**Breakout cable, one 40 Gb/s port to four 10 Gb/s ports**

**Who needs it and why**
- Data-centre technicians split one QSFP+ switch port into four SFP+ ports while the racks run.
- They want a ready-made active optical cable: electrical contacts in each of five plugs, light between them, and no optical joint to clean.

**Goals**
- 50,000 cables a year.
- Each plug goes in and out by hand, without tools, with its neighbours in place. QSFP+ cages stand at 19.0 mm pitch, SFP+ cages at 14.25 mm.
- Withdrawal takes at most 30 N (QSFP+) and 11.5 N (SFP+).
- A latched plug holds 90 N of cable pull, none of it on the fibre.
- Plugs arrive protected from dust and fingers.

**Must fit**
- QSFP+ (SFF-8436): section 18.35 x 8.5 mm, 52.4 mm into the cage, 38-contact card 1.0 mm thick.
- SFP+ (SFF-8432, SFF-8431): section 13.55 x 8.55 mm, 47.5 mm into the cage, 20-contact card. Outside the cage: 14.0 mm wide, 2.1 mm above and 1.4 mm below the section at most.
- Our stocked 3.0 mm cables with aramid yarn, which hold two or eight fibres. No fibre may bend tighter than 30 mm radius inside the product.

**Limits**
- Anything on the cable between the plugs: at most 13 mm thick and 70 mm long, to pass cable managers.
- The whole product without its cable: at most 180 g.
- 3.3 V; at most 1.5 W in the QSFP+ and 1.0 W in each SFP+. Case 0 to 70 °C, cooled by the host's air.
- The host must still pass Class A emissions.

**Cost and making**
- Factory cost aim: 60 dollars, of which 12 for everything mechanical.
- We are an optical cable assembler and buy in metal and moulded parts.
- Our bench has one set-up for securing yarn and jacket, so all five cable ends must be secured alike.
- A plug that fails its test must open for repair.

The designer's answer:

**Where the cable divides**

Eight fibres leave the QSFP+ plug and two arrive at each SFP+. I could bring four legs straight out of the big plug, which saves a junction. But four 3.0 mm cables fill 28 mm² of a cable manager along the whole run, and one trunk fills 7 mm². So I run one trunk and divide it near the small plugs. Each fibre is to run unbroken, so there is no splice to lose light in. The trunk's fibres must then replace those of the stocked legs, and threading them through has to be tried.

Four legs in a row at 3.7 mm pitch would be 14.1 mm wide, over the 13 allowed. In a square their corners span 8.2 mm, which fits a 10 mm bore. The junction is a black anodised aluminium tube, 11 mm outside and 54 long, with a nylon plug in each end: 58 mm in all. Epoxy holds 12 mm of every jacket and the yarn beyond it. Between the jacket ends the fibres have 25 mm to spread by 1.96 mm. The least radius of such an S is 25² / (6 x 1.96) = 53 mm.

**Turning light inside 8.5 mm**

The lasers and photodiodes lie flat on the board and face upward, while the fibres run along the plug. A fibre bent down to meet them needs 30 mm of radius, which neither plug has. So a moulded polycarbonate block turns the beam at a 45 degree face with air behind it. At an index of 1.57 total reflection starts at 39.6 degrees, so the face needs no mirror coating. The block is glued on after reflow, which polycarbonate wouldn't survive.

Two bought 0.7 mm steel pins align a bought ferrule to the block. In the QSFP+ a clip of 0.2 mm spring strip presses them together with about 10 N, so they can be parted. In the SFP+ I glue them, which saves 200,000 clips a year.

The cards sit 2.25 mm over the plug's underside, which puts the optical axis at 4.9 mm. The cable axis is at 5.5 in the QSFP+, so its outer fibres rise 0.6 and gather 0.5 over 15.3 mm: 15.3² / (6 x 0.78) = 50 mm radius. In the SFP+ they rise 0.3 over 9.2 mm, which gives 47 mm.

**Shells**

The shells have to shield, carry heat and hold 90 N. Machined aluminium would do, but 250,000 plugs a year of pocketed shells won't fit in 12 dollars a cable. Folded sheet is cheap, but it can't form the latch shoulders, pedestals and anchor seats in one piece. Die-cast zinc, nickel plated, does all of it. It asks for draft, pockets open toward the parting, and coring: as solid blocks the five plugs would weigh about 250 g, so I core them, down to 0.7 mm in floors and roofs.

Because a failed plug must open, I close the shells with screws and not with rivets or glue. The QSFP+ has two M2 screws near the cable. Its nose is 50 mm from them, so two horns of the base hook over the lid there. The SFP+ has a body, a cover and a small keeper, held by three M1.6 screws from below.

**Letting go between neighbours**

Two SFP+ plugs at 14.25 mm pitch leave 0.7 mm between their shells, so no finger reaches a catch on the side. A swinging bail would work, but it needs finger room in front of the shell, where the cables crowd. I give every plug a tab that is pulled straight back, moulded in TPE over the ends of a stamped steel slider.

In the QSFP+ the cage's two side flaps stand behind shoulders of the shells. The slider is stainless strip, 0.4 mm thick. It moves 2.8 mm, and its 19 degree ramps push the flaps out flush with the shell. Then it meets the base, and further pull withdraws the plug.

In the SFP+ the cage's tongue hangs on a post 0.65 mm high. Two fingers of a 0.25 mm spring-strip slider ride down 17 degree ramps in the cover. Over 3.0 mm of travel the heels move 3.0 x tan 17° = 0.92 mm and the toes about 1.0, which clears the post by about 0.3.

One return spring serves everywhere, two in the QSFP+ and one in each SFP+: 0.3 mm wire, 2.0 mm outside, 12 working coils. Its rate is 70,000 x 0.3⁴ / (8 x 1.7³ x 12) = 1.2 N/mm. Fitted 1.1 mm short, it gives 1.3 N at rest and 4.9 N at the SFP+'s full stroke. The QSFP+ pair reaches 9.4 N.

**Pull on the cable**

All five ends get the same copper crimp ring, so the bench keeps its one set-up. The jacket stops behind a 5.0 mm spigot and the yarn is flared over it. The ring presses the yarn into two grooves, and its neck grips the jacket. Only bare fibre goes on through the anchor.

The QSFP+ anchor is turned from hexagonal brass, whose flats stop the cable from twisting. At 200,000 a year the SFP+ anchor is worth a mould, in glass-filled PBT. Its flange sees about 40 MPa in bending at 90 N. The SFP+ load then crosses three M1.6 screws, 90 / (3 x 1.27) = 24 MPa in shear, to the post, whose 2.65 x 0.65 mm face bears 52 MPa. Its root sees about 70 MPa in bending. Cast zinc yields near 200 and screw steel above 300, so they carry that. TPE boots ease the cable's bend behind each plug.

**Heat and noise**

A 1.0 mm silicone pad under each board is squeezed to 0.76 and leads heat into the shell. The QSFP+ has two more beside the lens that lead to the lid, where the cage's heat sink rides.

The fibres leave the QSFP+ cavity between two conductive silicone blocks, each squeezed from 2.0 to 1.6 mm. Each SFP+ wears a collar of 0.1 mm spring steel with 14 fingers that touch the cage on all four sides.

**Assembly**

1. Solder the boards, bond the chips, then align and glue the lenses.
2. Thread sleeve, end plugs, marker bands, boots, rings and the SFP+ tabs on the cable. Draw the trunk's fibres through the emptied legs and pot the junction.
3. Crimp each end on its anchor; glue and polish the ferrules; mate them to the lenses.
4. QSFP+: lay pad, lower gasket, board, anchor with boot, upper gasket, lid pads, slider and springs in the base. Hook the lid's nose under the horns, swing it down and screw it on.
5. SFP+: fill the upturned body, add cover, slider, spring and keeper, drive the screws and spring the collar on.
6. Push the SFP+ boots home, test, label, and fit the TPE dust caps.

**Check against the brief**

- Cage sections, depths and card outlines: met at nominal size. The 38 and 20 contacts aren't in the model yet. The QSFP+ card has only 0.07 mm a side in the drafted base.
- SFP+ outside the cage: met at rest at nominal size, with no margin in height, but missed while the tab is gripped. The tab reaches the full 2.1 above and the shell the full 1.4 below, so both must shrink by their tolerance. The tab is 13.8 wide. While it is lifted to be gripped, it stands above the limit. Before its mould is ordered I have to ask the buyer whether the 2.1 mm also holds while a hand is on the tab; if it does, the grip must be reworked so that it needs no lifting. What fingers can then hold, with the boot right under the tab, has still to be worked out, and the model has no such grip.
- Neighbours: met at nominal size for both kinds of plug. SFP+ tabs leave 14.25 - 13.8 = 0.45 mm. QSFP+ tabs as wide as the 19.0 mm pitch would touch and might rub, so the tab is 18.6 mm wide at the underside, which leaves 19.0 - 18.6 = 0.4 mm between neighbours. The slider's arms span 18.2 mm at the tab's front, so at most (18.6 - 18.2) / 2 = 0.2 mm of TPE is left outside each: a trial moulding must show that it fills, and its hold there has to be pull-tested.
- Withdrawal force: to be tested. The springs leave about 20 N (QSFP+) and 6.6 N (SFP+) for flaps, tongue and friction.
- 90 N pull: the SFP+ screws and post hold it; crimps, QSFP+ anchor and latch, and potting are to be pull-tested, and the PBT flange at 70 °C after its sharp corners are rounded. How much the cable's stretch loads the fibre must be worked out.
- Fibre radius: met in the plugs and the junction without spare length, 47 mm at the tightest place. Only 0.1 mm too much behind an SFP+ ferrule bows the fibre to about 7 mm, so a place for spare length must be added. How far the boots let the cable bend is to be tested.
- Size on the cable: met, the junction is 11 x 58 mm.
- Mass: estimated at 150 g, to be weighed.
- Power: budgets are 1.5 W, right at the limit, and 0.8 W; to be measured. The 3.3 V circuit is still to be designed.
- Case temperature: to be tested. I estimate the QSFP+ chips about 15 K over the shell.
- Emissions: to be tested.
- Dust and fingers: met by a cap on every plug. The plugs aren't watertight.
- Hand use without tools: not shown yet. The QSFP+ tab's 9.5 mm grip lies only 0.7 mm over the cable, so a trial must show that fingers can hold it. The SFP+ tab lies less than 0.6 mm over its boot, so a fingertip has to lift it before it can be gripped, which needs a trial between neighbours.
- One set-up for yarn and jacket: met at all five plugs. In the junction they are potted instead.
- Repair: every shell opens, once the collar is off an SFP+. But the glued SFP+ ferrule means that a new board there needs a new termination. If the buyer won't accept that, it needs a clip too.
- Cost: not costed. Cast shells, the shared ring and spring, the moulded SFP+ anchor and the glued SFP+ ferrules serve it.

design.py (build123d, millimetres) builds the pieces and their assembly, and ends with product, the parts list, where each made piece names the folder of its shop programs. Part 1 of 2:

FILE: design.py
"""40G QSFP+ to 4 x SFP+ breakout active optical cable.
In each plug y runs from the tip toward the cable, and z = 0 is the underside of the part that enters the cage."""
from math import copysign, cos, radians, sin, tan

from build123d import *


DRAFT, PLAY, WALL, EDGE_R = 0.5, 0.1, 0.8, 0.4
CABLE_D, FIBRE_D, FIBRE_PITCH = 3.0, 0.25, 0.25
CARD_T, FINGER_PITCH, TRACK_GAP = 1.0, 0.8, 0.2  # SFF-8436 and SFF-8431 cards
CAP_END, CAP_GRIP = 1.6, 0.25  # end wall, and the bite of the cap's ribs
SPRING_D, SPRING_WIRE, SPRING_COILS, SPRING_L, SPRING_FREE = 2.0, 0.3, 12, 8.0, 9.1
PAD, PAD_SQUEEZE, SHEET_R = (6, 5, 1.0), 0.24, 0.8  # thermal pad
# The jacket ends behind the anchor's spigot and the yarn is flared over it. The ring crimps the yarn into two grooves, and its neck grips the jacket
SPIGOT_D, SPIGOT_L, GROOVE, GROOVE_Y = 5.0, 5.5, 0.25, (1.4, 3.6)
RING_T, RING_L, RING_CONE, RING_NECK, BOOT_GRIP = 0.35, 10.0, (5.2, 6.8), 2.8, 0.1  # as crimped; the boot's bite on it
GROOVED = [(SPIGOT_D / 2 - deep, y + dy) for y in GROOVE_Y for deep, dy in [(0, -0.8), (GROOVE, -0.3), (GROOVE, 0.3), (0, 0.8)]]
SPIGOT = [*GROOVED, (SPIGOT_D / 2, SPIGOT_L - 0.6), (SPIGOT_D / 2 - 0.6, SPIGOT_L)]  # radius, and y from the ring's front
LENS_BELOW, LENS_ABOVE, LENS_PART, LENS_L = 1.65, 1.5, 0.5, 8.0  # about the optical axis
DIE_H, DIE_GLUE, FOCUS, INDEX, SAG = 0.5, 0.05, 0.4, 1.57, 0.035  # dice on their carriers and fibre ends lie at the lenslets' focus
LENSLET_R, CHIP_ROOM = FOCUS * (INDEX - 1), DIE_H + DIE_GLUE + FOCUS + SAG
MIRROR_Y, DRIVER_Y = -3.0, -5.2  # from the ferrule's face
FERRULE_L, FERRULE_H, PIN_D, PIN_L, PIN_IN = 8.0, 2.5, 0.7, 6.0, 1.6  # IEC 61754-5 and -18

# QSFP+ plug, SFF-8436
Q_W, Q_H, Q_STEP, Q_L = 18.35, 8.5, 52.4, 68.0
Q_BELOW, Q_ABOVE, Q_RAMP_END = 1.6, 2.0, 63.5
Q_SEAM = 5.5  # joint of the shells, and cable axis
Q_BASE_PART, Q_LID_PART = 0.5, 8.1  # partings of the dies
Q_STOP, Q_STOP_W, Q_STOP_DEEP = 4.2, 11.0, 1.3  # recess for the cage's stop
Q_SHOULDER, Q_FRONT = Q_STOP + 29.6, 7.3  # latch shoulders; front wall, clear of the host's connector
Q_LEAD, Q_LEAD_L = 0.8, 1.3  # lead-in on the lid's tip and the base's front
Q_HORN_X, Q_HORN_Y, Q_BEAK_Z, Q_BEAK = Q_W / 2 - 0.85, (Q_FRONT - 1.2, Q_FRONT + 2.3), 7.0, 1.0  # two horns of the base hook over the lid's nose
Q_CARD_W, Q_CARD_Z, Q_CARD_Y = 16.4, 2.25, (Q_STOP - 2.5, 45.0)  # SFF-8436 card: width, underside and ends
Q_OPTIC_Z = Q_CARD_Z + CARD_T + LENS_BELOW  # optical axis; the fibres rise from it to the cable axis
Q_NECK_W, Q_NECK_Y, Q_RIM_END, Q_PEG, PEG_D = 13.6, 29.6, 24.5, (7.6, 22.0), 1.6
Q_LID_PAD, Q_LID_PAD_AT = (2.0, 8.0, 1.0), (5.7, 30.0)  # beside the lens, they lead heat to the lid and the cage's sink
Q_MATE, Q_LENS_W, Q_FERRULE_W, Q_PIN_PITCH = 34.0, 9.0, 6.4, 4.6  # MT ferrule
Q_LENS_GAP = 0.35  # the lid keeps clear of the aligned lens
Q_FIBRES = [(n - 6.5) * FIBRE_PITCH for n in (1, 2, 3, 4, 9, 10, 11, 12)]
Q_SCREW, Q_SEAT, Q_SCREW_L = (6.2, 57.0), 0.4, 8
Q_STROKE, Q_SLIDER_T, Q_SLIDER_R, Q_DIP_PLAY = 2.8, 0.4, 0.4, 0.08
Q_ARM_X, Q_DIP_X, Q_ARM_Z, Q_TONGUE_Z = 8.9, 8.05, (1.65, 6.7), (3.0, 5.35)
Q_TIP_X, Q_LET_GO = 9.0, (0.3, 1.0)  # the ramp ends flush with the shell; chamfer that sheds the lifted cage flap
Q_DIP_Y, Q_TIP_Y = (39.0, 41.5), Q_SHOULDER - Q_STROKE
Q_ARM_END = [(7.4, 74.8), (8.5, 74.8), (8.5, 70.0), (Q_ARM_X, 69.0)]  # joggled into the tab's rail, and hooked there
Q_ARM = [*Q_ARM_END, (Q_ARM_X, Q_DIP_Y[1]), (Q_DIP_X, Q_DIP_Y[0]), (Q_DIP_X, Q_SHOULDER), (Q_TIP_X, Q_TIP_Y)]
Q_TONGUE_Y, Q_KEY, Q_KEY_D = Q_SHOULDER + 0.6, (72.2, 4.2), 2.2
Q_BRIDGE_Y, Q_BRIDGE_Z, Q_LUG_X, Q_LUG_Z = (45.5, 48.5), 6.4, (2.0, 6.5), 3.3
Q_RELIEF_Y, Q_RELIEF_Z = (Q_BRIDGE_Y[0] - 0.8, Q_BRIDGE_Y[1] + 0.8), 5.4  # notches in the arms beside the bridge's bends
Q_LUG_Y = Q_BRIDGE_Y[1] + Q_SLIDER_R + Q_SLIDER_T  # the face that the springs press
Q_SPRING_X, Q_SPRING_Z = 3.3, Q_SEAM - (SPRING_D + PLAY) / 2  # sunk wholly in the base
Q_GASKET, Q_GASKET_Y, Q_GROOVE = (3.4, 4.0, 2.0), 60.5, (3.2, 0.6)  # the fibres pass between two gaskets
Q_PRONG, Q_PRONG_X, Q_PRONG_HEAD, Q_BACK_WALL = (2.0, 2.2), 5.5, (2.0, 4.0), 1.2  # the boot's heads are shut in behind the back wall
Q_FLANGE_AF, Q_FLANGE_Y, Q_RING_Y, Q_BORE_D, Q_BORE_CHAMFER = 6.0, (64.5, 66.0), 69.0, 2.4, 0.3
Q_TAB_Y, Q_TAB_L, Q_TAB_R, Q_BOOT_Y, Q_BOOT_END = Q_L + 0.3, 43.0, 6.0, (Q_L + PLAY, 78.0), 100.0
Q_TAB_W = 18.6  # ganged cages stand at 19.0
Q_BOOT_W, Q_BOOT_Z, Q_TIE_L, Q_TIE_Z = 13.0, (-4.5, 3.5), 7.5, 9.2  # the tab's rails are tied over the boot
CLIP_T, CLIP_R, CLIP_W, CLIP_NOTCH = 0.2, 0.8, 8.8, (3.6, 0.25)  # it is shut in between the lid's pedestals
CLIP_HALF = [(3.0, 2.0), (FERRULE_L + 0.7, 1.75), (FERRULE_L - 0.1, -0.15), (FERRULE_L + 0.3, -1.2)]  # back, corner, heel and toe
Q_LABEL, Q_LABEL_Y = (15.2, 33.0, 0.1), 35.0
Q_CAP_WALL, Q_CAP_L = Q_ABOVE, 23.0

# SFP+ plug, SFF-8432
S_W, S_H, S_STOP, S_L = 13.55, 8.55, 47.5, 55.0
S_BELOW, S_ABOVE, S_WAIST, S_RECESSED = 1.4, 0.85, (27.0, 35.0), 0.1
S_OPEN_W, S_OPEN_Y, S_CONNECTOR_H = 11.9, 10.4, 5.6  # room for the host's connector
S_BODY_PART, S_COVER_PART, S_KEEPER_PART = 7.9, 1.2, 0.2  # partings of the dies
S_CARD_W, S_CARD_Z, S_CARD_Y, S_BOARD_W = 9.2, 2.25, (3.2, 36.0), 11.4
S_MATE, S_LENS_W, S_FERRULE_W, S_PIN_PITCH = 30.0, 7.0, 4.4, 2.6  # two-fibre ferrule
S_FIBRES = [-0.375, 0.375]
S_POST, S_POST_Y = (2.65, 2.6, 0.65), 45.0  # latch post
S_FRONT_SCREW, S_BOSS_D, S_REAR_SCREW, S_HEAD_ROOM, S_DECK = 13.0, 4.9, (4.2, 52.4), 1.4, 1.6
S_THREADS = [((0, S_FRONT_SCREW), S_CARD_Z + CARD_T, 3.8), (S_REAR_SCREW, S_DECK, 4.0)]  # place, mouth and depth
S_STROKE, S_SLIDER_T, S_SLIDER_R, S_SLIDER_Z = 3.0, 0.25, 1.0, 0.6
S_RECESS = S_SLIDER_Z + S_SLIDER_T / 2 + PLAY / 2
S_FRAME_W, S_FRAME_Y, S_WINDOW_W, S_WINDOW_Y = 9.4, (26.8, 47.6), 6.8, (28.4, 45.3)
S_FINGER_X, S_FINGER_W, S_KNEE, S_HEEL, S_TOE = 2.3, 1.2, 39.7, (41.4, 1.0), (42.7, 0.12)
S_RAMP_Y, S_RAMP_Z, S_RAMP_ANGLE = (41.3, 44.8), 1.1, 17  # one greased slope over the whole stroke drops the toes 0.3 past the post's top
S_RAMP = [(S_RAMP_Y[0], S_RAMP_Z), (S_RAMP_Y[1], S_RAMP_Z - (S_RAMP_Y[1] - S_RAMP_Y[0]) * tan(radians(S_RAMP_ANGLE))), (S_RAMP_Y[1] + PLAY, S_RAMP_Z)]
S_TONGUE_W, S_BAR_W, S_BAR_Y, S_KEY_X, S_KEY_D = 5.0, 11.5, (56.4, 59.0), 3.8, 1.2
S_SEAT_Y, S_SPRING_Z, TROUGH_W = 46.3, SPRING_D / 2, SPRING_D + 2 * PLAY  # the spring lies in a slot of the slider
S_TROUGH_Y = (S_SEAT_Y - PLAY, S_SEAT_Y + SPRING_L)
S_AXIS, S_NECK, S_FLANGE_Y, S_HEAD, S_HEAD_END = 5.2, (4.6, 3.6), (47.2, 48.7), (10.0, 3.7, 4.4), 59.0
S_RING_Y, S_BORE_D = S_HEAD_END + PLAY, (1.6, 2.0)
S_TAB_Y, S_TAB_L, S_TAB_R, S_BOOT_END = S_L + 0.4, 25.0, 4.0, 101.0
S_TAB_W, S_TAB_TOP = 14.0, S_H + 2.1  # the most that SFF-8432 allows outside the cage
COLLAR_T, COLLAR_R, COLLAR_Y, COLLAR_LIP, COLLAR_Z = 0.1, 0.4, (37.0, 42.5), 4.2, 0.35
LEAF_Y, SIDE_BOW, TOP_BOW = (43.3, 46.6, 47.3), 0.5, 0.7  # root, crest and tip of a free finger, which the host's cage presses in; those underneath bow like the top ones
LEAF_W, LEAF_R, LEAF_PITCH, TOP_LEAVES, SIDE_LEAVES, SIDE_LEAF_Z = 1.5, 0.5, 2.0, 6, 3, 4.6
S_CAP_WALL, S_CAP_L = 1.7, 19.3

# Fan-out
SLEEVE_D, SLEEVE_WALL, SLEEVE_L, PLUG_L, PLUG_HEAD = 11.0, 0.5, 54.0, 5.0, 2.0
LEG_PITCH, MARKER_D, MARKER_L = 3.7, 3.6, 15.0
HOLLOW_D, POTTED = 7.0, 12.0  # each jacket ends this deep in the resin, and its yarn runs on past those of the other side
JACKET_ENDS = (POTTED, SLEEVE_L - PLUG_L - POTTED)
CUT = Mode.SUBTRACT


def level(z):
    """The plane at z[0] that faces z[1]."""
    way = copysign(1, z[1] - z[0])
    return Plane((0, 0, z[0]), (way, 0, 0), (0, 0, way))


def pair(x, y):
    return sorted({(-x, y), (x, y)})


def mirrored(half):
    return [*half, *[(-x, y) for x, y in half[::-1]]]


def row(count, pitch):
    return [(n - (count - 1) / 2) * pitch for n in range(count)]


def block(width, y, z, x=0, r=0, mode=Mode.ADD, taper=DRAFT, floor_r=0):
    """A block or pocket, full size at z[0] and drafted toward z[1]; with x, one on each side."""
    with BuildPart() as prism:
        with BuildSketch(level(z)):
            with Locations(*pair(x, sum(y) / 2)):
                Rectangle(width, y[1] - y[0])
        extrude(amount=abs(z[1] - z[0]), taper=taper)
        if r:
            fillet(prism.edges().filter_by(lambda e: abs(e.tangent_at(0).Z) > 0.5), r)
        if floor_r:
            fillet(prism.edges().filter_by_position(Axis.Z, z[1] - 0.01, z[1] + 0.01), floor_r)
    add(prism.part, mode=mode)


def boss(d, at, z, mode=Mode.ADD, taper=2):
    """A round boss or hole, drafted from z[0] toward z[1]; off the middle, one on each side."""
    with BuildSketch(level(z)) as plan:
        with Locations(*pair(*at)):
            Circle(d / 2)
    extrude(plan.sketch, abs(z[1] - z[0]), taper=taper, mode=mode)


def across(points, width, x=0, r=0, mode=Mode.ADD):
    """A side outline (y, z), extruded across the plug."""
    with BuildSketch(*[Plane.YZ.offset(side) for side, _ in pair(x, 0)]) as outline:
        Polygon(*points, align=None)
        if r:
            fillet(outline.vertices(), r)
    extrude(outline.sketch, width / 2, both=True, mode=mode)


def rod(d, y, x=0, z=0, mode=Mode.ADD):
    """A cylinder along the plug."""
    with Locations(*[(side, sum(y) / 2, z) for side, _ in pair(x, 0)]):
        Cylinder(d / 2, y[1] - y[0], rotation=(90, 0, 0), mode=mode)


def hexagon(across_flats, y, z=0, mode=Mode.ADD, turn=0):
    """A hexagon along the plug; unturned, its flats lie up and down."""
    with BuildSketch(Plane.XZ.offset(-y[1])) as section:
        with Locations((0, z)):
            RegularPolygon(across_flats / 2, 6, major_radius=False, rotation=turn)
    extrude(section.sketch, y[1] - y[0], mode=mode)


def drafted(plan, z, mode=Mode.ADD):
    """A plan outline raised from z[0] to z[1], with draft."""
    with BuildPart() as prism:
        extrude(plan.moved(Pos(0, 0, z[0])), abs(z[1] - z[0]), dir=(0, 0, z[1] - z[0]))
        draft(prism.faces().filter_by(lambda f: abs(f.normal_at().Z) < 0.5), level(z), DRAFT)
    add(prism.part, mode=mode)


def side_view(under, over, r):
    """Trims a piece to what lies between two rounded lines (y, z)."""
    with BuildSketch(Plane.YZ) as outline:
        with BuildLine():
            FilletPolyline(*under, radius=r)
            FilletPolyline(*over, radius=r)
            Line(under[0], over[0])
            Line(under[-1], over[-1])
        make_face()
    extrude(outline.sketch, Q_W, both=True, mode=Mode.INTERSECT)


def turned(points, mode=Mode.ADD):
    """An outline (radius, y), revolved about the y axis."""
    with BuildSketch() as outline:
        Polygon(*points, align=None)
    revolve(outline.sketch, Axis.Y, mode=mode)


def shifted(points, r=0, y=0):
    return [(a + r, b + y) for a, b in points]


def hull(width, y, z, parting, r=EDGE_R):
    """A length of shell, drafted both ways from the parting, with round long edges."""
    with BuildPart() as length:
        block(width, y, (parting, z[0]))
        block(width, y, (parting, z[1]))
        rails = length.edges().filter_by(Axis.Y).group_by(Axis.Z)
        fillet([e for e in rails[0] + rails[-1] if abs(e.center().Z - Q_SEAM) > PLAY], r)
    add(length.part)


def strip(plane, points, t, r):
    """The section of a bent strip: middle line, thickness and inside radius."""
    with BuildSketch(plane) as section:
        with BuildLine():
            FilletPolyline(*points, radius=r + t / 2)
        trace(line_width=t)
    return section.sketch


def pad_seat(mate, card):
    """A rimmed pedestal that presses the thermal pad on the board, under the driver"""
    y, seat = mate + DRIVER_Y, card - PAD[2] + PAD_SQUEEZE
    block(PAD[0] + 2.2, (y - PAD[1] / 2 - 1.1, y + PAD[1] / 2 + 1.1), (WALL, seat + 0.45), r=1, taper=3)
    block(PAD[0] + 0.6, (y - PAD[1] / 2 - 0.3, y + PAD[1] / 2 + 0.3), (seat + 0.45, seat), r=0.5, mode=CUT, taper=3)


# QSFP+ plug
def qsfp_pockets(floor, arm, end):
    """What base and lid share: the slider's side recesses, the fibres' groove, and the seats of gasket, anchor and boot."""
    depth = lambda deep: (Q_SEAM, Q_SEAM + copysign(deep, floor - Q_SEAM))
    block(4, (Q_SHOULDER, Q_L + 1), (Q_SEAM, arm), x=Q_ARM_X - Q_SLIDER_T / 2 - 1.5 * PLAY + 2, mode=CUT)
    block(4, (Q_SHOULDER, Q_DIP_Y[1] + Q_STROKE + 0.3), (Q_SEAM, arm), x=Q_DIP_CUT, mode=CUT)
    with BuildSketch(Plane.XY.offset(Q_SEAM)) as corners:
        with Locations(*pair(Q_W / 2, Q_SHOULDER)):
            Polygon(*mirrored([(0, -Q_LET_GO[1]), (2 * Q_LET_GO[0], Q_LET_GO[1])])[:-1], align=None)
    extrude(corners.sketch, arm - Q_SEAM, mode=CUT)
    block(Q_NECK_W + 2 * PLAY, (Q_FRONT + 1, end), (Q_SEAM, floor), r=0.5, mode=CUT, floor_r=0.3)
    block(Q_GROOVE[0], (Q_MATE, Q_FLANGE_Y[0]), depth(Q_GROOVE[1]), mode=CUT)
    block(Q_GASKET[0] + 0.6, (Q_GASKET_Y - 2.4, Q_GASKET_Y + 2.4), depth(0.8 * Q_GASKET[2]), mode=CUT)
    block(3.3, (Q_SCREW[1] + 3, Q_L - Q_BACK_WALL), (Q_SEAM, floor), x=5.85, r=0.5, mode=CUT, taper=2, floor_r=0.3)  # coring
    block(Q_PRONG[0] + PLAY, (Q_L - 2, Q_L + 1), depth((Q_PRONG[1] + PLAY) / 2), x=Q_PRONG_X, mode=CUT)
    rod(SPIGOT_D + PLAY, (Q_FLANGE_Y[0], Q_L + 1), z=Q_SEAM, mode=CUT)
    hexagon(Q_FLANGE_AF + 2 * PLAY, (Q_FLANGE_Y[0] - 2 * PLAY, Q_FLANGE_Y[1]), Q_SEAM, CUT)  # keeps the cable from twisting


Q_DIP_CUT = Q_DIP_X - Q_SLIDER_T / 2 - Q_DIP_PLAY + 2
Q_AHEAD = [(-20, -20), (Q_FRONT + Q_LEAD_L, -20), (Q_FRONT + Q_LEAD_L, 0), (Q_FRONT + PLAY, Q_LEAD), (Q_FRONT, Q_BEAK_Z + PLAY), (-20, Q_BEAK_Z + PLAY)]  # the room under the horns' beaks, with play for a thick card


def make_qsfp_base():
    with BuildPart() as base:
        hull(Q_W, (Q_HORN_Y[0], Q_L), (0, Q_H), Q_BASE_PART)
        block(2 * Q_W, (Q_HORN_Y[1], Q_L + 1), (Q_H, Q_SEAM), mode=CUT)
        across(Q_AHEAD, 2 * Q_W, mode=CUT)
        with BuildPart() as heel:
            block(Q_W, (Q_STEP, Q_L), (Q_BASE_PART, -Q_BELOW))
            across([(Q_STEP - 1, -0.9), (Q_RAMP_END, -Q_BELOW), (Q_STEP - 1, -Q_BELOW - 1)], Q_W + 1, mode=CUT)
        qsfp_pockets(WALL, Q_ARM_Z[0] - 1.5 * PLAY, Q_LUG_Y + Q_STROKE)
        block(4, (Q_TIP_Y - 0.3, Q_SHOULDER + 1), (Q_SEAM, Q_TONGUE_Z[0] - 1.5 * PLAY), x=Q_DIP_CUT, mode=CUT)
        block(2 * Q_HORN_X, (0, Q_NECK_Y + 1.5 * PLAY), (Q_H, Q_CARD_Z), mode=CUT)  # card's seat
        block(Q_NECK_W, (Q_FRONT - 1, Q_FRONT + 2), (Q_CARD_Z, Q_CARD_Z - TRACK_GAP), mode=CUT)
        block(1.2, (Q_NECK_Y + 8, Q_CARD_Y[1]), (WALL, Q_CARD_Z), x=Q_NECK_W / 2 - 0.2)  # ledges
        boss(PEG_D, Q_PEG, (Q_CARD_Z, Q_CARD_Z + CARD_T - PLAY))
        pad_seat(Q_MATE, Q_CARD_Z)
        block(TROUGH_W, (Q_LUG_Y, Q_LUG_Y + SPRING_L), (Q_SEAM, Q_SEAM - SPRING_D - PLAY), x=Q_SPRING_X, mode=CUT, taper=0)
        block(2.6, (Q_LUG_Y, Q_LUG_Y + SPRING_L), (Q_SEAM, WALL), r=0.5, mode=CUT, floor_r=0.3)  # coring
        block(Q_LABEL[0] + 0.4, (Q_LABEL_Y - Q_LABEL[1] / 2 - 0.2, Q_LABEL_Y + Q_LABEL[1] / 2 + 0.2), (0, Q_LABEL[2]), r=1, mode=CUT)
        boss(4.4, Q_SCREW, (-Q_BELOW, Q_SEAT), CUT)
        boss(2.5, Q_SCREW, (Q_SEAT, Q_SEAM), CUT, taper=1.5)
        with BuildSketch(Plane.XY.offset(-Q_BELOW)):  # arrow
            with Locations((0, Q_SCREW[1] + 3)):
                RegularPolygon(2.4, 3, rotation=90)
        extrude(amount=0.6, mode=CUT)
    return base.part


def qsfp_nose(mode=Mode.ADD):
    """What is open to the top at the lid's nose: the stop's recess, the lead-in, and the notches and ledges for the horns"""
    notch = Q_HORN_X - PLAY + 2
    block(Q_STOP_W, (-1, Q_STOP), (Q_H, Q_H - Q_STOP_DEEP), mode=mode)
    across([(Q_LEAD_L, Q_H), (-Q_LEAD_L, Q_H), (-Q_LEAD_L, Q_H - 2 * Q_LEAD)], 2 * Q_W, mode=mode)
    block(4, (Q_HORN_Y[0] - 2 * PLAY, Q_FRONT), (Q_H, Q_BEAK_Z), x=notch, mode=mode)
    block(4, (Q_HORN_Y[0] + Q_BEAK, Q_HORN_Y[1] + Q_BEAK + 0.6), (Q_H, Q_SEAM), x=notch, mode=mode)

def make_qsfp_lid(tapped=True):
    roof, card_top = Q_H - WALL, Q_CARD_Z + CARD_T
    with BuildPart() as lid:
        hull(Q_W, (0, Q_L), (Q_SEAM, Q_H), Q_LID_PART)
        with BuildPart() as crown:
            block(Q_W, (Q_STEP, Q_L), (Q_LID_PART, Q_H + Q_ABOVE))
            fillet(crown.edges().group_by(Axis.Z)[-1], EDGE_R)
        block(Q_CARD_W, (Q_FRONT, Q_RIM_END), (Q_SEAM, card_top))  # rim that clamps the card
        fillet(lid.edges().sort_by_distance((0, Q_FRONT, Q_SEAM))[0], EDGE_R)
        block(Q_NECK_W + 1, (Q_FRONT + 1, Q_RIM_END + 1), (card_top, Q_SEAM), mode=CUT)
        block(Q_NECK_W, (Q_FRONT - 1, Q_FRONT + 2), (card_top, card_top + TRACK_GAP), mode=CUT)
        qsfp_pockets(roof, Q_ARM_Z[1] + 1.5 * PLAY, Q_BRIDGE_Y[0] - 1.2)
        (x, y), (width, length, thick) = Q_LID_PAD_AT, Q_LID_PAD
        bed, pedestal = [(y - length / 2 - more, y + length / 2 + more) for more in (0.3, 1.0)]
        block(width + 1, pedestal, (roof, Q_SEAM), x=x + 0.4)  # presses the lid's pads, between two lips
        block(width + PLAY, pedestal, (Q_SEAM, card_top + 0.3), x=x)
        block(width + 1, bed, (card_top, card_top + thick - PAD_SQUEEZE), x=x, mode=CUT)
        block(Q_LENS_W + 2 * Q_LENS_GAP, (Q_RIM_END, Q_MATE + FERRULE_L), (card_top, Q_OPTIC_Z + LENS_ABOVE + Q_LENS_GAP), mode=CUT)
        back, rise = CLIP_HALF[0]
        block(Q_LENS_W + 1, (Q_MATE - back, Q_MATE + back), (roof, Q_OPTIC_Z + rise + CLIP_T / 2 + PLAY))  # keeps the ferrule clip down
        block(Q_W + 2, (Q_BRIDGE_Y[0], Q_LUG_Y + Q_STROKE), (Q_SEAM, Q_BRIDGE_Z + Q_SLIDER_T / 2 + 1.5 * PLAY), mode=CUT, taper=0)  # bridge's slot
        qsfp_nose(CUT)
        with BuildSketch() as corners:
            with Locations(*pair(Q_W / 2, 0)):
                Polygon((0, Q_LEAD_L), (-Q_LEAD, 0), (Q_LEAD, 0), align=None)
        extrude(corners.sketch, Q_H, mode=CUT)
        if tapped:
            boss(2, Q_SCREW, (Q_SEAM, Q_H + Q_ABOVE), CUT, taper=0)  # M2
    return lid.part


Q_BRIDGE = [(-Q_ARM_X, Q_ARM_Z[0]), (-Q_ARM_X, Q_BRIDGE_Z), (Q_ARM_X, Q_BRIDGE_Z), (Q_ARM_X, Q_ARM_Z[0])]
Q_LUG = [(Q_BRIDGE_Y[0], Q_BRIDGE_Z), (Q_LUG_Y - Q_SLIDER_T / 2, Q_BRIDGE_Z), (Q_LUG_Y - Q_SLIDER_T / 2, Q_LUG_Z)]


def make_qsfp_slider():
    t, r = Q_SLIDER_T, Q_SLIDER_R
    with BuildPart() as slider:  # greased where it rides on the shells
        extrude(strip(Plane.XY.offset(Q_ARM_Z[0]), Q_ARM, t, r), Q_ARM_Z[1] - Q_ARM_Z[0], dir=(0, 0, 1))
        for z in (Q_TONGUE_Z[0], 0), (Q_TONGUE_Z[1], Q_H):
            block(2 * Q_W, (0, Q_TONGUE_Y), z, mode=CUT, taper=0)
        block(2 * Q_W, Q_RELIEF_Y, (Q_RELIEF_Z, Q_H), mode=CUT, taper=0)
        with Locations((0, *Q_KEY)):
            Cylinder(Q_KEY_D / 2, 2 * Q_W, rotation=(0, 90, 0), mode=CUT)
        extrude(strip(Plane.YZ.offset(Q_LUG_X[0]), Q_LUG, t, r), Q_LUG_X[1] - Q_LUG_X[0], dir=(1, 0, 0))
        mirror(about=Plane.YZ)
        extrude(strip(Plane.XZ.offset(-Q_BRIDGE_Y[0]), Q_BRIDGE, t, r), Q_BRIDGE_Y[1] - Q_BRIDGE_Y[0], dir=(0, 1, 0))
    return slider.part


Q_TAB_UNDER = [(-1, -0.8), (5.5, -0.6), (12.5, 5.2), (19, 7.4), (26, 5.8), (33, 7.7), (Q_TAB_L + 1, 7.7)]  # the grip clears the cable


def make_qsfp_tab(on_slider=True):
    """y = 0 is its front face."""
    over = [(-1, 10.4), (12, 10.4), (20, 9.6), (26, 8.2), (32, 9.7), (Q_TAB_L + 1, 9.6)]
    with BuildSketch() as plan:
        Polygon(*mirrored([(Q_TAB_W / 2, 0), (Q_TAB_W / 2, 37), (5.5, Q_TAB_L)]), align=None)
        Polygon(*mirrored([(Q_BOOT_W / 2 + 0.2, Q_TIE_L), (Q_TAB_W / 2 - 2, Q_TIE_L + 3), (Q_TAB_W / 2 - 2, 33.5)]), align=None, mode=CUT)
        fillet(plan.vertices().filter_by_position(Axis.Y, 30, Q_TAB_L), 4)
    with BuildPart() as tab:
        drafted(plan.sketch, (-1, Q_H + Q_ABOVE))
        side_view(Q_TAB_UNDER, over, Q_TAB_R)
        qsfp_tab_arch(CUT)
        if on_slider:
            add(Pos(0, -Q_TAB_Y, 0) * make_qsfp_slider(), mode=CUT)
    return tab.part


def qsfp_tab_arch(mode=Mode.ADD):
    """The boot's room under the tie."""
    block(Q_BOOT_W + 0.6, (-1, Q_TIE_L + 1), (-1, Q_TIE_Z), mode=mode)


def make_qsfp_anchor():
    with BuildPart() as anchor:
        hexagon(Q_FLANGE_AF, Q_FLANGE_Y, turn=30)
        turned([(0, Q_FLANGE_Y[1]), (SPIGOT_D / 2, Q_FLANGE_Y[1]), *shifted(SPIGOT, y=Q_RING_Y), (0, Q_RING_Y + SPIGOT_L)])
        rod(Q_BORE_D, (Q_FLANGE_Y[0], Q_RING_Y + SPIGOT_L), mode=CUT)
        chamfer(anchor.edges().filter_by(GeomType.CIRCLE).group_by(Axis.Y)[-1].sort_by(SortBy.RADIUS)[0], Q_BORE_CHAMFER)
    return anchor.part


def boot_bore(start, ring, end, mode=Mode.ADD):
    """Two beads catch in the crimp ring's grooves; then it narrows onto the jacket"""
    r, seat = SPIGOT_D / 2 + RING_T - BOOT_GRIP, ring + RING_CONE[1]
    turned([(0, start), (r, start), *shifted(GROOVED, RING_T - BOOT_GRIP, ring), (r - 0.03, seat - 1), (2.2, seat + 0.5), (CABLE_D / 2, end), (0, end)], mode)


def make_qsfp_boot():
    root, catch = Q_BOOT_Y, Q_L - Q_BACK_WALL - PLAY
    with BuildPart() as boot:
        with BuildPart() as collar:
            for z in Q_BOOT_Z:
                block(Q_BOOT_W, root, (0, z), taper=2)
            rails = collar.edges().filter_by(Axis.Y).group_by(Axis.Z)
            fillet(rails[0] + rails[-1], 2)
        for way in -1, 1:
            block(Q_PRONG[0], (catch - 1, Q_L + 1), (0, way * Q_PRONG[1] / 2), x=Q_PRONG_X, taper=0)
            block(Q_PRONG[0], (catch - Q_PRONG_HEAD[0], catch), (0, way * Q_PRONG_HEAD[1] / 2), x=Q_PRONG_X, taper=0)
        turned([(0, root[1] - 1), (4.1, root[1] - 1), (2.3, Q_BOOT_END), (0, Q_BOOT_END)])
        for n in range(5):  # flex slots
            y = root[1] + 2.5 + 3.5 * n
            for way in -1, 1:
                block(10, (y, y + 1.2), (way * 5, way * 0.7), mode=CUT)
        turned([(0, root[1] - 1), (2.8, root[1] - 1), (2.1, Q_BOOT_END - 1), (0, Q_BOOT_END - 1)])  # skin under the slots
        split(bisect_by=Plane.XY.offset(Q_BOOT_Z[1]), keep=Keep.BOTTOM)  # the tab's tie slides over it
        boot_bore(root[0], Q_RING_Y, Q_BOOT_END, CUT)
    return boot.part


def make_qsfp_board():
    with BuildPart() as board:
        with BuildSketch() as outline:
            Polygon(*mirrored([(Q_CARD_W / 2, Q_CARD_Y[0]), (Q_CARD_W / 2, Q_NECK_Y), (Q_NECK_W / 2, Q_NECK_Y), (Q_NECK_W / 2, Q_CARD_Y[1])]), align=None)
            fillet(outline.vertices(), 0.5)
            with Locations(*pair(Q_PEG[0] + 1, Q_PEG[1])):
                SlotCenterToCenter(2, PEG_D + 2 * PLAY, mode=CUT)
        extrude(amount=CARD_T)
    return board.part


CLIP = mirrored(CLIP_HALF[::-1])[::-1]


def make_ferrule_clip():
    with BuildPart() as clip:  # sprung open by 0.7, it presses the ferrule on the lens with 10 N
        extrude(strip(Plane.YZ, CLIP, CLIP_T, CLIP_R), CLIP_W / 2, both=True)
        block(CLIP_NOTCH[0], (0, 2 * FERRULE_L), (CLIP_NOTCH[1], -LENS_BELOW), mode=CUT, taper=0)  # passes the fibres
    return clip.part


# SFP+ plug
S_INSIDE = S_OPEN_W - 2 * PLAY


def make_sfp_body(tapped=True):
    roof, card_top, slim, bay = S_H - WALL, S_CARD_Z + CARD_T, S_W - 2 * COLLAR_T, S_OPEN_W + PLAY / 2
    with BuildPart() as body:
        hull(S_W, (0, S_WAIST[0]), (0, S_H), S_BODY_PART, 0.2)
        hull(S_W - 2 * S_RECESSED, (S_WAIST[0] - 1, S_WAIST[1] + 1), (0, S_H), S_BODY_PART, 0.2)
        hull(S_W, (S_WAIST[1], COLLAR_Y[0] - PLAY), (0, S_H), S_BODY_PART, 0.2)
        hull(slim, (S_WAIST[1] + 1, S_STOP + 1), (COLLAR_Z + COLLAR_T / 2, S_H - COLLAR_T), S_BODY_PART, COLLAR_R)
        block(slim - 2 * PLAY, (COLLAR_Y[1] + PLAY, COLLAR_Y[1] + 1.4), (1, 0))  # feet: they stop the EMI spring's lips and stand on the cage's floor
        hull(S_W, (S_STOP, S_L), (-S_BELOW, S_H + S_ABOVE), S_BODY_PART, 0.3)
        with BuildPart(mode=CUT):  # open underside, stepped for the connector, the board and the cover
            block(bay, (-1, S_L + 1), (-S_BELOW, S_CONNECTOR_H))
            block(S_W, (S_OPEN_Y, S_FLANGE_Y[1] + 1), (S_CONNECTOR_H, card_top), mode=CUT)
            block(S_W, (S_FLANGE_Y[1], S_L + 2), (S_CONNECTOR_H, S_DECK), mode=CUT)
        block(S_BOARD_W - 1.2, (1, S_OPEN_Y - 0.2), (S_CONNECTOR_H, roof), r=0.6, mode=CUT, taper=2, floor_r=0.4)
        block(S_BOARD_W - 1.2, (S_OPEN_Y + 1, S_FLANGE_Y[1] - 0.1), (card_top, roof), r=0.6, mode=CUT, taper=2, floor_r=0.4)
        block(S_NECK[0] + PLAY, (S_STOP, S_L + 1), (S_DECK, S_AXIS + S_NECK[1] / 2), mode=CUT)  # anchor's slot
        block(S_CARD_W, (S_OPEN_Y - 1, S_OPEN_Y + 2), (card_top, card_top + TRACK_GAP), mode=CUT)
        boss(4, (0, S_FRONT_SCREW), (roof, card_top))
        across([(-1, -1), (2.5, -1), (-1, 2.5)], S_W + 1, mode=CUT)  # lead-in
        block(10.4, (16, S_WAIST[1] - 0.5), (S_H, S_H - S_RECESSED), r=0.8, mode=CUT)  # label recess
        for at, z, deep in S_THREADS if tapped else []:
            boss(1.6, at, (z, z + deep), CUT, taper=0)  # M1.6
    return body.part


def make_sfp_cover():
    saddle = S_AXIS - S_NECK[1] / 2
    with BuildPart() as cover:
        block(S_INSIDE, (S_OPEN_Y, S_L), (S_COVER_PART, 0))
        block(S_INSIDE, (S_OPEN_Y, S_L), (S_COVER_PART, S_DECK))
        block(S_INSIDE, (S_OPEN_Y, S_CARD_Y[1]), (S_COVER_PART, S_CARD_Z))
        block(S_INSIDE - 2 * WALL, (S_OPEN_Y + 1, S_CARD_Y[1] + 1), (S_CARD_Z, S_DECK), r=0.5, mode=CUT)
        block(S_INSIDE - 2 * WALL, (S_OPEN_Y + 1, S_FRAME_Y[0] - 1.2), (S_CARD_Z, WALL), r=0.5, mode=CUT)
        block(S_CARD_W, (S_OPEN_Y - 1, S_OPEN_Y + 2), (S_CARD_Z, S_CARD_Z - TRACK_GAP), mode=CUT)
        boss(S_BOSS_D, (0, S_FRONT_SCREW), (WALL, S_CARD_Z))
        pad_seat(S_MATE, S_CARD_Z)
        block(S_NECK[0] - PLAY, (S_POST_Y, S_L - PLAY), (S_DECK, saddle))
        block(S_FRAME_W + 3 * PLAY, (S_FRAME_Y[0], S_L + 1), (0, S_RECESS), mode=CUT)  # slider's recess
        block(S_W, (COLLAR_Y[0] - PLAY, S_L + 1), (0, COLLAR_Z + COLLAR_T / 2), mode=CUT)  # the rails beside it back the EMI spring's lips
        block(S_W, (S_STOP - PLAY, S_L + 1), (0, S_RECESS), mode=CUT)  # keeper's seat
        with BuildSketch(Plane.XY.offset(S_RECESS)):  # latch post
            w, l = S_POST[0] / 2, S_POST[1]
            Polygon((w, S_POST_Y), (-w, S_POST_Y), (-w, S_POST_Y - 0.7), (-0.3, S_POST_Y - l), (0.3, S_POST_Y - l), (w, S_POST_Y - 0.7), align=None)
        extrude(amount=-S_RECESS - S_POST[2])
        across([(S_POST_Y - l, -S_POST[2]), (S_POST_Y - l, -0.1), (S_POST_Y - 1.2, -S_POST[2])], S_POST[0], mode=CUT)
        block(S_WINDOW_W + 1, (S_KNEE - 1, S_POST_Y + PLAY), (S_DECK, S_DECK + 0.3))
        block(S_FINGER_W + 6 * PLAY, (S_KNEE - 0.5, S_RAMP_Y[0] + 1.2), (S_RECESS, S_RAMP_Z), x=S_FINGER_X, mode=CUT)  # room for the heels
        across(S_RAMP, S_FINGER_W + 2 * PLAY, x=S_FINGER_X)
        block(TROUGH_W, S_TROUGH_Y, (S_RECESS, SPRING_D + PLAY), mode=CUT, taper=0)
        boss(3.5, (0, S_FRONT_SCREW), (0, S_HEAD_ROOM), CUT)
        boss(1.9, (0, S_FRONT_SCREW), (S_HEAD_ROOM, S_CARD_Z), CUT)
        boss(1.9, S_REAR_SCREW, (S_RECESS, S_DECK), CUT)
    return cover.part


def make_sfp_keeper():
    with BuildPart() as keeper:  # holds the slider in and stops its stroke
        block(S_INSIDE, (S_STOP, S_L), (S_KEEPER_PART, -S_BELOW))
        block(S_INSIDE, (S_STOP, S_L), (S_KEEPER_PART, S_RECESS))
        floor = S_RECESS - S_SLIDER_T - PLAY
        block(S_W, (S_STOP - 1, S_FRAME_Y[1] + S_STROKE), (S_RECESS, floor), mode=CUT, taper=0)
        block(S_TONGUE_W + 2 * PLAY, (S_STOP, S_L + 1), (S_RECESS, floor), mode=CUT)
        block(TROUGH_W, S_TROUGH_Y, (S_RECESS, -PLAY), mode=CUT, taper=0)
        x, y = S_REAR_SCREW
        block(6, (y - 1.8, y + 1.8), (-S_BELOW, S_HEAD_ROOM - S_BELOW), x=x + 1.2, r=1.7, mode=CUT)
        boss(1.9, S_REAR_SCREW, (S_HEAD_ROOM - S_BELOW, S_RECESS), CUT)
    return keeper.part


S_FINGER = [(S_WINDOW_Y[0], S_SLIDER_Z), (S_KNEE, S_SLIDER_Z), S_HEEL, S_TOE]
S_SLOT_Y = (S_SEAT_Y, S_TROUGH_Y[1] + 3 * PLAY)


def make_sfp_slider():
    t, r = S_SLIDER_T, S_SLIDER_R
    with BuildPart() as slider:
        z = (S_SLIDER_Z - t / 2, S_SLIDER_Z + t / 2)
        block(S_FRAME_W, S_FRAME_Y, z, r=0.3, taper=0)
        block(S_TONGUE_W, (S_FRAME_Y[1], S_BAR_Y[0]), z, taper=0)
        block(S_BAR_W, S_BAR_Y, z, r=0.3, taper=0)
        block(S_WINDOW_W, S_WINDOW_Y, z, mode=CUT, taper=0)
        block(TROUGH_W, S_SLOT_Y, z, mode=CUT, taper=0)
        boss(S_KEY_D, (S_KEY_X, sum(S_BAR_Y) / 2), z, CUT, taper=0)
        for x, _ in pair(S_FINGER_X, 0):
            extrude(strip(Plane.YZ.offset(x), S_FINGER, t, r), S_FINGER_W / 2, both=True)
    return slider.part


S_TAB_UNDER = [(-1, -0.5), (5.5, -0.5), (10.5, 3.3), (14, 8.6), (S_TAB_L + 1, 8.6)]


def make_sfp_tab(on_slider=True):
    """y = 0 is its front face."""
    over = [(-1, 2.2), (4.5, 2.4), (8, 5.5), (12, 10.1), (21.5, 10.1), (24, S_TAB_TOP), (S_TAB_L + 1, S_TAB_TOP)]
    gap, bar = S_HEAD[0] + 0.6, 4.5
    with BuildSketch() as plan:
        Polygon(*mirrored([(S_W / 2, 0), (S_W / 2, 10.5), (S_TAB_W / 2, 22), (4, S_TAB_L)]), align=None)
        with Locations((0, bar)):
            Rectangle(gap, 10.5, align=(Align.CENTER, Align.MIN), mode=CUT)
        fillet(plan.vertices().filter_by_position(Axis.Y, bar + 1, S_TAB_L), 4)
    with BuildPart() as tab:
        drafted(plan.sketch, (-1, 12))
        side_view(S_TAB_UNDER, over, S_TAB_R)
        block(gap + 0.3, (-1, bar + 1), (12, S_AXIS - S_HEAD[1] - 0.15), mode=CUT)  # clears the anchor's head
        if on_slider:
            add(Pos(0, -S_TAB_Y, 0) * make_sfp_slider(), mode=CUT)
    return tab.part


COLLAR_X, COLLAR_TOP = (S_W - COLLAR_T) / 2, S_H - COLLAR_T / 2

COLLAR = [(-COLLAR_LIP, COLLAR_Z), (-COLLAR_X, COLLAR_Z), (-COLLAR_X, COLLAR_TOP), (COLLAR_X, COLLAR_TOP), (COLLAR_X, COLLAR_Z), (COLLAR_LIP, COLLAR_Z)]


def bowed(height):
    """A finger's middle line: y, and its rise from the band."""
    return list(zip((COLLAR_Y[1], *LEAF_Y), (0, 0, height, height - 0.2)))


def make_sfp_collar():
    bow, t, r = bowed(TOP_BOW), COLLAR_T, LEAF_R
    with BuildPart() as collar:
        extrude(strip(Plane.XZ.offset(-COLLAR_Y[0]), COLLAR, t, COLLAR_R), COLLAR_Y[1] - COLLAR_Y[0], dir=(0, 1, 0))
        for x in row(TOP_LEAVES, LEAF_PITCH):
            extrude(strip(Plane.YZ.offset(x), [(y, COLLAR_TOP + h) for y, h in bow], t, r), LEAF_W / 2, both=True)
        for side in -1, 1:
            for z in row(SIDE_LEAVES, LEAF_PITCH):
                extrude(strip(Plane.XY.offset(SIDE_LEAF_Z + z), [(side * (COLLAR_X + h), y) for y, h in bowed(SIDE_BOW)], t, r), LEAF_W / 2, both=True)
            extrude(strip(Plane.YZ.offset(side * (COLLAR_LIP + LEAF_W / 2)), [(y, COLLAR_Z - h) for y, h in bow], t, r), LEAF_W / 2, both=True)  # beside the latch
    return collar.part


def anchor_bore(mode=Mode.ADD):
    """Takes the bare fibres"""
    end = S_RING_Y + SPIGOT_L
    turned([(0, S_FLANGE_Y[0]), (S_BORE_D[0] / 2, S_FLANGE_Y[0]), (S_BORE_D[1] / 2, end), (0, end)], mode)


def make_sfp_anchor():
    with BuildPart() as anchor:
        for way, head in (-1, S_HEAD[1]), (1, S_HEAD[2]):
            block(8, (S_FLANGE_Y[0], S_FLANGE_Y[1] - 0.2), (0, way * S_NECK[1] / 2))
            block(S_NECK[0] - PLAY, (S_FLANGE_Y[0] + 1, S_L + 1), (0, way * S_NECK[1] / 2))
            block(S_HEAD[0], (S_L + PLAY, S_HEAD_END), (0, way * head), r=0.5)
        turned(shifted([(0, -1), (SPIGOT_D / 2, -1), *SPIGOT, (0, SPIGOT_L)], y=S_RING_Y))
        anchor_bore(CUT)
        with Locations((3.4, (S_L + S_HEAD_END) / 2, S_HEAD[2])):
            Hole(0.6, 1.5)
    return anchor.part


def make_sfp_boot():
    with BuildPart() as boot:
        turned([(0, S_HEAD_END), (3.7, S_HEAD_END), (3.6, 66), (3.2, 69), (2.2, S_BOOT_END), (0, S_BOOT_END)])
        boot_bore(S_HEAD_END, S_RING_Y, S_BOOT_END, CUT)
    return boot.part


def make_sfp_board():
    with BuildPart() as board:
        with BuildSketch() as outline:
            Polygon(*mirrored([(S_CARD_W / 2, S_CARD_Y[0]), (S_CARD_W / 2, S_OPEN_Y), (S_BOARD_W / 2, S_OPEN_Y), (S_BOARD_W / 2, S_CARD_Y[1])]), align=None)
            fillet(outline.vertices(), 0.5)
            with Locations((0, S_FRONT_SCREW)):
                Circle(0.85, mode=CUT)
        extrude(amount=CARD_T)
    return board.part


# Optics, about the middle of the ferrule's face
def lens(width, pin_pitch, fibres):
    ceiling, span = CHIP_ROOM - LENS_BELOW, 2 * max(fibres) + 0.6
    with BuildPart() as optic:
        for z in -LENS_BELOW, LENS_ABOVE:
            block(width, (-LENS_L, 1), (LENS_PART, z), r=0.4)
        split(bisect_by=Plane.XZ)
        block(width - 2, (1 - LENS_L, MIRROR_Y + 1), (-LENS_BELOW, ceiling), r=0.5, mode=CUT, floor_r=0.3)
        across([(MIRROR_Y - 0.15, -0.15), (MIRROR_Y + LENS_ABOVE, LENS_ABOVE), (MIRROR_Y - 0.5, LENS_ABOVE)], span, mode=CUT)  # 45 degree mirror
        block(span, (-FOCUS - SAG, 1), (-0.4, 0.4), mode=CUT, taper=0)  # air gap before the fibres
        with Locations(*[at for x in fibres for at in [(x, MIRROR_Y, ceiling - SAG + LENSLET_R), (x, -FOCUS - LENSLET_R, 0)]]):
            Sphere(LENSLET_R, rotation=(45, 0, 0))  # lenslets
        rod(PIN_D, (-PIN_IN, 0), x=pin_pitch / 2, mode=CUT)
    return optic.part


def make_qsfp_lens():
    return lens(Q_LENS_W, Q_PIN_PITCH, Q_FIBRES)


def make_sfp_lens():
    return lens(S_LENS_W, S_PIN_PITCH, S_FIBRES)


def ferrule(width, pin_pitch):
    with BuildPart() as plug:
        block(width, (0, FERRULE_L), (-FERRULE_H / 2, FERRULE_H / 2), taper=0)
        block(width + 0.6, (FERRULE_L - 2, FERRULE_L), (-1.5, 1.5), taper=0)
        block(pin_pitch - 1.4, (3, 5), (FERRULE_H / 2, 0.3), mode=CUT, taper=0)  # glue window
        block(pin_pitch - 1.4, (5, FERRULE_L), (-0.3, 0.3), mode=CUT, taper=0)
        rod(PIN_D, (0, FERRULE_L), x=pin_pitch / 2, mode=CUT)
    return plug.part


def tube(d, bore, length):
    with BuildPart() as piece:
        rod(d, (0, length))
        if bore:
            rod(bore, (0, length), mode=CUT)
    return piece.part


def tile(width, length, thick):
    with BuildPart() as piece:
        block(width, (-length / 2, length / 2), (0, thick), r=SHEET_R, taper=0)
    return piece.part


def make_crimp_ring():
    inside = [(SPIGOT_D / 2, 0), *GROOVED, (SPIGOT_D / 2, RING_CONE[0]), (RING_NECK / 2, RING_CONE[1]), (RING_NECK / 2, RING_L)]
    with BuildPart() as ring:
        turned([*inside, *shifted(inside[::-1], RING_T)])
    return ring.part


def make_thermal_pad():
    return tile(*PAD)


def make_lid_pad():
    return tile(*Q_LID_PAD)


def make_gasket():
    return tile(*Q_GASKET)


def make_label():
    return tile(*Q_LABEL)


def make_return_spring():
    with BuildPart() as spring:
        Cylinder(SPRING_D / 2, SPRING_L, align=(Align.CENTER, Align.CENTER, Align.MIN))
        Hole(SPRING_D / 2 - SPRING_WIRE)
    return spring.part


def pan_screw(d, length, head_d, head_h):
    with BuildPart() as screw:
        boss(d, (0, 0), (0, -length), taper=0)
        boss(head_d, (0, 0), (0, head_h), taper=0)
        fillet(screw.edges().sort_by(Axis.Z)[-1], head_h / 2)
        with Locations((0, 0, head_h)):
            for turn in 0, 90:
                Box(d, d / 4, head_h, rotation=(0, 0, turn), mode=CUT)
    return screw.part


def cap(width, height, wall, length, grooves, pitch):
    y, top = (-CAP_END, length - CAP_END), height / 2 + wall
    with BuildPart() as cover:
        for way in -1, 1:
            block(width + 2 * wall + 0.5, y, (0, way * top), r=1, taper=4)
        for way in -1, 1:
            across([(y[0], way * (top - 1.4)), (y[0], way * top), (y[0] + 1.4, way * top)], 2 * width, mode=CUT)
            for middle in row(grooves, pitch):
                middle += length / 2 - 0.8
                block(width + 0.6, (middle - 0.9, middle + 0.9), (way * top, way * (top - 0.6)), r=0.5, mode=CUT, taper=15)
        with BuildSketch(Plane.XZ.offset(-y[1])):
            Rectangle(width + 0.6, height + 0.6)
        extrude(amount=y[1], taper=DRAFT, mode=CUT)
        for x, _ in pair(width / 2 + 0.5, 0):  # friction ribs
            with Locations((x, 0, height / 4)):
                Cone(0.5 + CAP_GRIP, 0.55, y[1] - 1, rotation=(-90, 0, 0), align=(Align.CENTER, Align.CENTER, Align.MIN))
    return cover.part


def make_qsfp_cap():
    return cap(Q_W, Q_H, Q_CAP_WALL, Q_CAP_L, 3, 4.8)


def make_sfp_cap():
    return cap(S_W, S_H, S_CAP_WALL, S_CAP_L, 4, 3.8)


# Fan-out, along y from the trunk's end of the sleeve
SLEEVE_BORE = SLEEVE_D - 2 * SLEEVE_WALL
HOLLOW = [(0, 0), (HOLLOW_D / 2 - 0.1, 0), (HOLLOW_D / 2, PLUG_L)]
LEGS = [(x * LEG_PITCH / 2, z * LEG_PITCH / 2) for x, z in [(1, -1), (1, 1), (-1, -1), (-1, 1)]]


def make_sleeve():
    return tube(SLEEVE_D, SLEEVE_BORE, SLEEVE_L)


def end_plug(holes, r, hollow=False):
    with BuildPart() as plug:
        seat = SLEEVE_BORE / 2 - PLAY
        turned([(0, -PLUG_HEAD), (SLEEVE_D / 2, -PLUG_HEAD), (SLEEVE_D / 2, 0), (seat, 0), (seat - 0.05, PLUG_L), (0, PLUG_L)])
        fillet(plug.edges().filter_by(GeomType.CIRCLE).sort_by(Axis.Y)[0], r)
        with Locations(*[(x, PLUG_L, z) for x, z in holes]):
            Cone(CABLE_D / 2 + 0.07, CABLE_D / 2, PLUG_L + PLUG_HEAD, rotation=(90, 0, 0), align=(Align.CENTER, Align.CENTER, Align.MIN), mode=CUT)
        if hollow:
            turned([*HOLLOW, (0, PLUG_L)], CUT)
    return plug.part


def make_inlet_plug():
    return end_plug([(0, 0)], 1.8, hollow=True)


def make_leg_insert():
    return end_plug(LEGS, 0.6)


def make_potting():
    full = SLEEVE_L - PLUG_L
    with BuildPart() as resin:  # cast round the five jackets
        turned([*HOLLOW, (SLEEVE_BORE / 2, PLUG_L), (SLEEVE_BORE / 2, full), (0, full)])
        rod(CABLE_D, (0, JACKET_ENDS[0]), mode=CUT)
        for x, z in LEGS[:2]:
            rod(CABLE_D, (JACKET_ENDS[1], full), x, z, CUT)
    return resin.part


def lying(x, y, yaw, roll, pitch, width, height, wall):
    z = (height / 2 + wall) * abs(cos(radians(roll))) + (width / 2 + wall - 0.2) * sin(radians(roll))
    return Pos(x, y, z - LIFT * sin(radians(pitch))) * Rot(Z=yaw) * Rot(X=pitch) * Rot(Y=roll) * Pos(0, 0, -height / 2)


def point(place, *at):
    return (place * Pos(*at)).position


def way(place, *to):
    return point(place, *to) - place.position


LIFT = S_CAP_L - CAP_END
QSFP = lying(-140, -71.5, -11, 180, 0, Q_W, Q_H, Q_CAP_WALL)
SFPS = [lying(*pose, S_W, S_H, S_CAP_WALL) for pose in [(41, -112, -45, 11, -0.5), (57.5, -123.5, -40.7, 18, -0.9), (71.3, -140, -37.6, 0, 0), (91.5, -146, -33.7, 0, 0)]]
FAN = Pos(-58, 75, SLEEVE_D / 2) * Rot(Z=-48)
MARKERS = [Pos(x, y, z) * Rot(Z=yaw) for x, y, z, yaw in [(-85, 102, 2.5, -38), (145.5, 34, 1.8, -179), (147.5, 34, 5.8, -179), (155.5, 29, 1.8, -179), (157.5, 28, 5.8, -179)]]
COIL_CENTRE, FLOOR = Vector(32.5, 55), CABLE_D / 2
COIL = [
    (115, 1.5), (111, 5), (111, 5), (107, 1.5), (104, 1.5), (108, 1.5), (111, 1.5), (109, 1.5),
    (107, 1.5), (108, 7.6), (108.5, 7.6), (104.5, 4.2), (101.5, 4.2), (106, 4.4), (110.5, 4.6), (105, 3),
    (103, 3), (105, 5), (106, 5), (102, 1.5), (99, 1.5), (102, 1.5), (105, 1.5), (101, 1.5),
    (99.5, 4.5), (101.5, 5), (102.5, 4.8), (99.5, 4.2), (96.5, 4.2), (99, 4.4), (102, 4), (96, 1.5),
    (86, 1.5), (90, 1.5), (95, 1.5), (95, 1.5), (93, 4.5), (100, 7.6)]
LEG_RUNS = [
    [(100, 82, 4.8), (65, 92, 1.5), (35, 100, 1.5), (8, 109, 1.5)],
    [(100, 83, 7.8), (65, 95.3, 1.5), (35, 103.3, 1.5), (8, 112, 3)],
    [(100, 86, 4.8), (65, 98.6, 1.5), (35, 106.6, 1.5), (8, 116, 1.5)],
    [(100, 87, 7.8), (65, 102, 1.5), (35, 110, 1.5), (8, 119, 3)]]


def coiled(angle, radius, z):
    return COIL_CENTRE + (radius * cos(radians(angle)), radius * sin(radians(angle)), z)


def straight(place, ys, x=0, z=0, sign=1):
    return [["cable", point(place, x, y, z), way(place, 0, sign, 0)] for y in ys]


def cable(d, finish, *run):
    """Through guided places (body, point, direction) and free points, which follow their neighbours."""
    at = [p[1] if isinstance(p, list) else p for p in run]
    heading = lambda n: ((at[n + 1] - at[n]).normalized() + (at[n] - at[n - 1]).normalized()).normalized()
    return {"d": d, "finish": finish, "through": [p if isinstance(p, list) else ["cable", p, heading(n)] for n, p in enumerate(run)]}


if __name__ == "__main__":
    Q_OPTICS, Q_CABLE = QSFP * Pos(0, Q_MATE, Q_OPTIC_Z), QSFP * Pos(0, 0, Q_SEAM)
    S_OPTICS = [p * Pos(0, S_MATE, S_CARD_Z + CARD_T + LENS_BELOW) for p in SFPS]
    S_CABLES = [p * Pos(0, 0, S_AXIS) for p in SFPS]
    gasket, lid_pad = make_gasket(), make_lid_pad()
    spring, ring, pad, pin = make_return_spring(), make_crimp_ring(), make_thermal_pad(), tube(PIN_D, 0, PIN_L)
    m2, m16, marker = pan_screw(2, Q_SCREW_L, 4, 1.6), pan_screw(1.6, 5, 3.2, 1.3), tube(MARKER_D, CABLE_D, MARKER_L)
    body, cover, keeper, slider, tab = make_sfp_body(), make_sfp_cover(), make_sfp_keeper(), make_sfp_slider(), make_sfp_tab()
    collar, anchor, boot, board = make_sfp_collar(), make_sfp_anchor(), make_sfp_boot(), make_sfp_board()
    optic, duplex, dust_cap = make_sfp_lens(), ferrule(S_FERRULE_W, S_PIN_PITCH), make_sfp_cap()
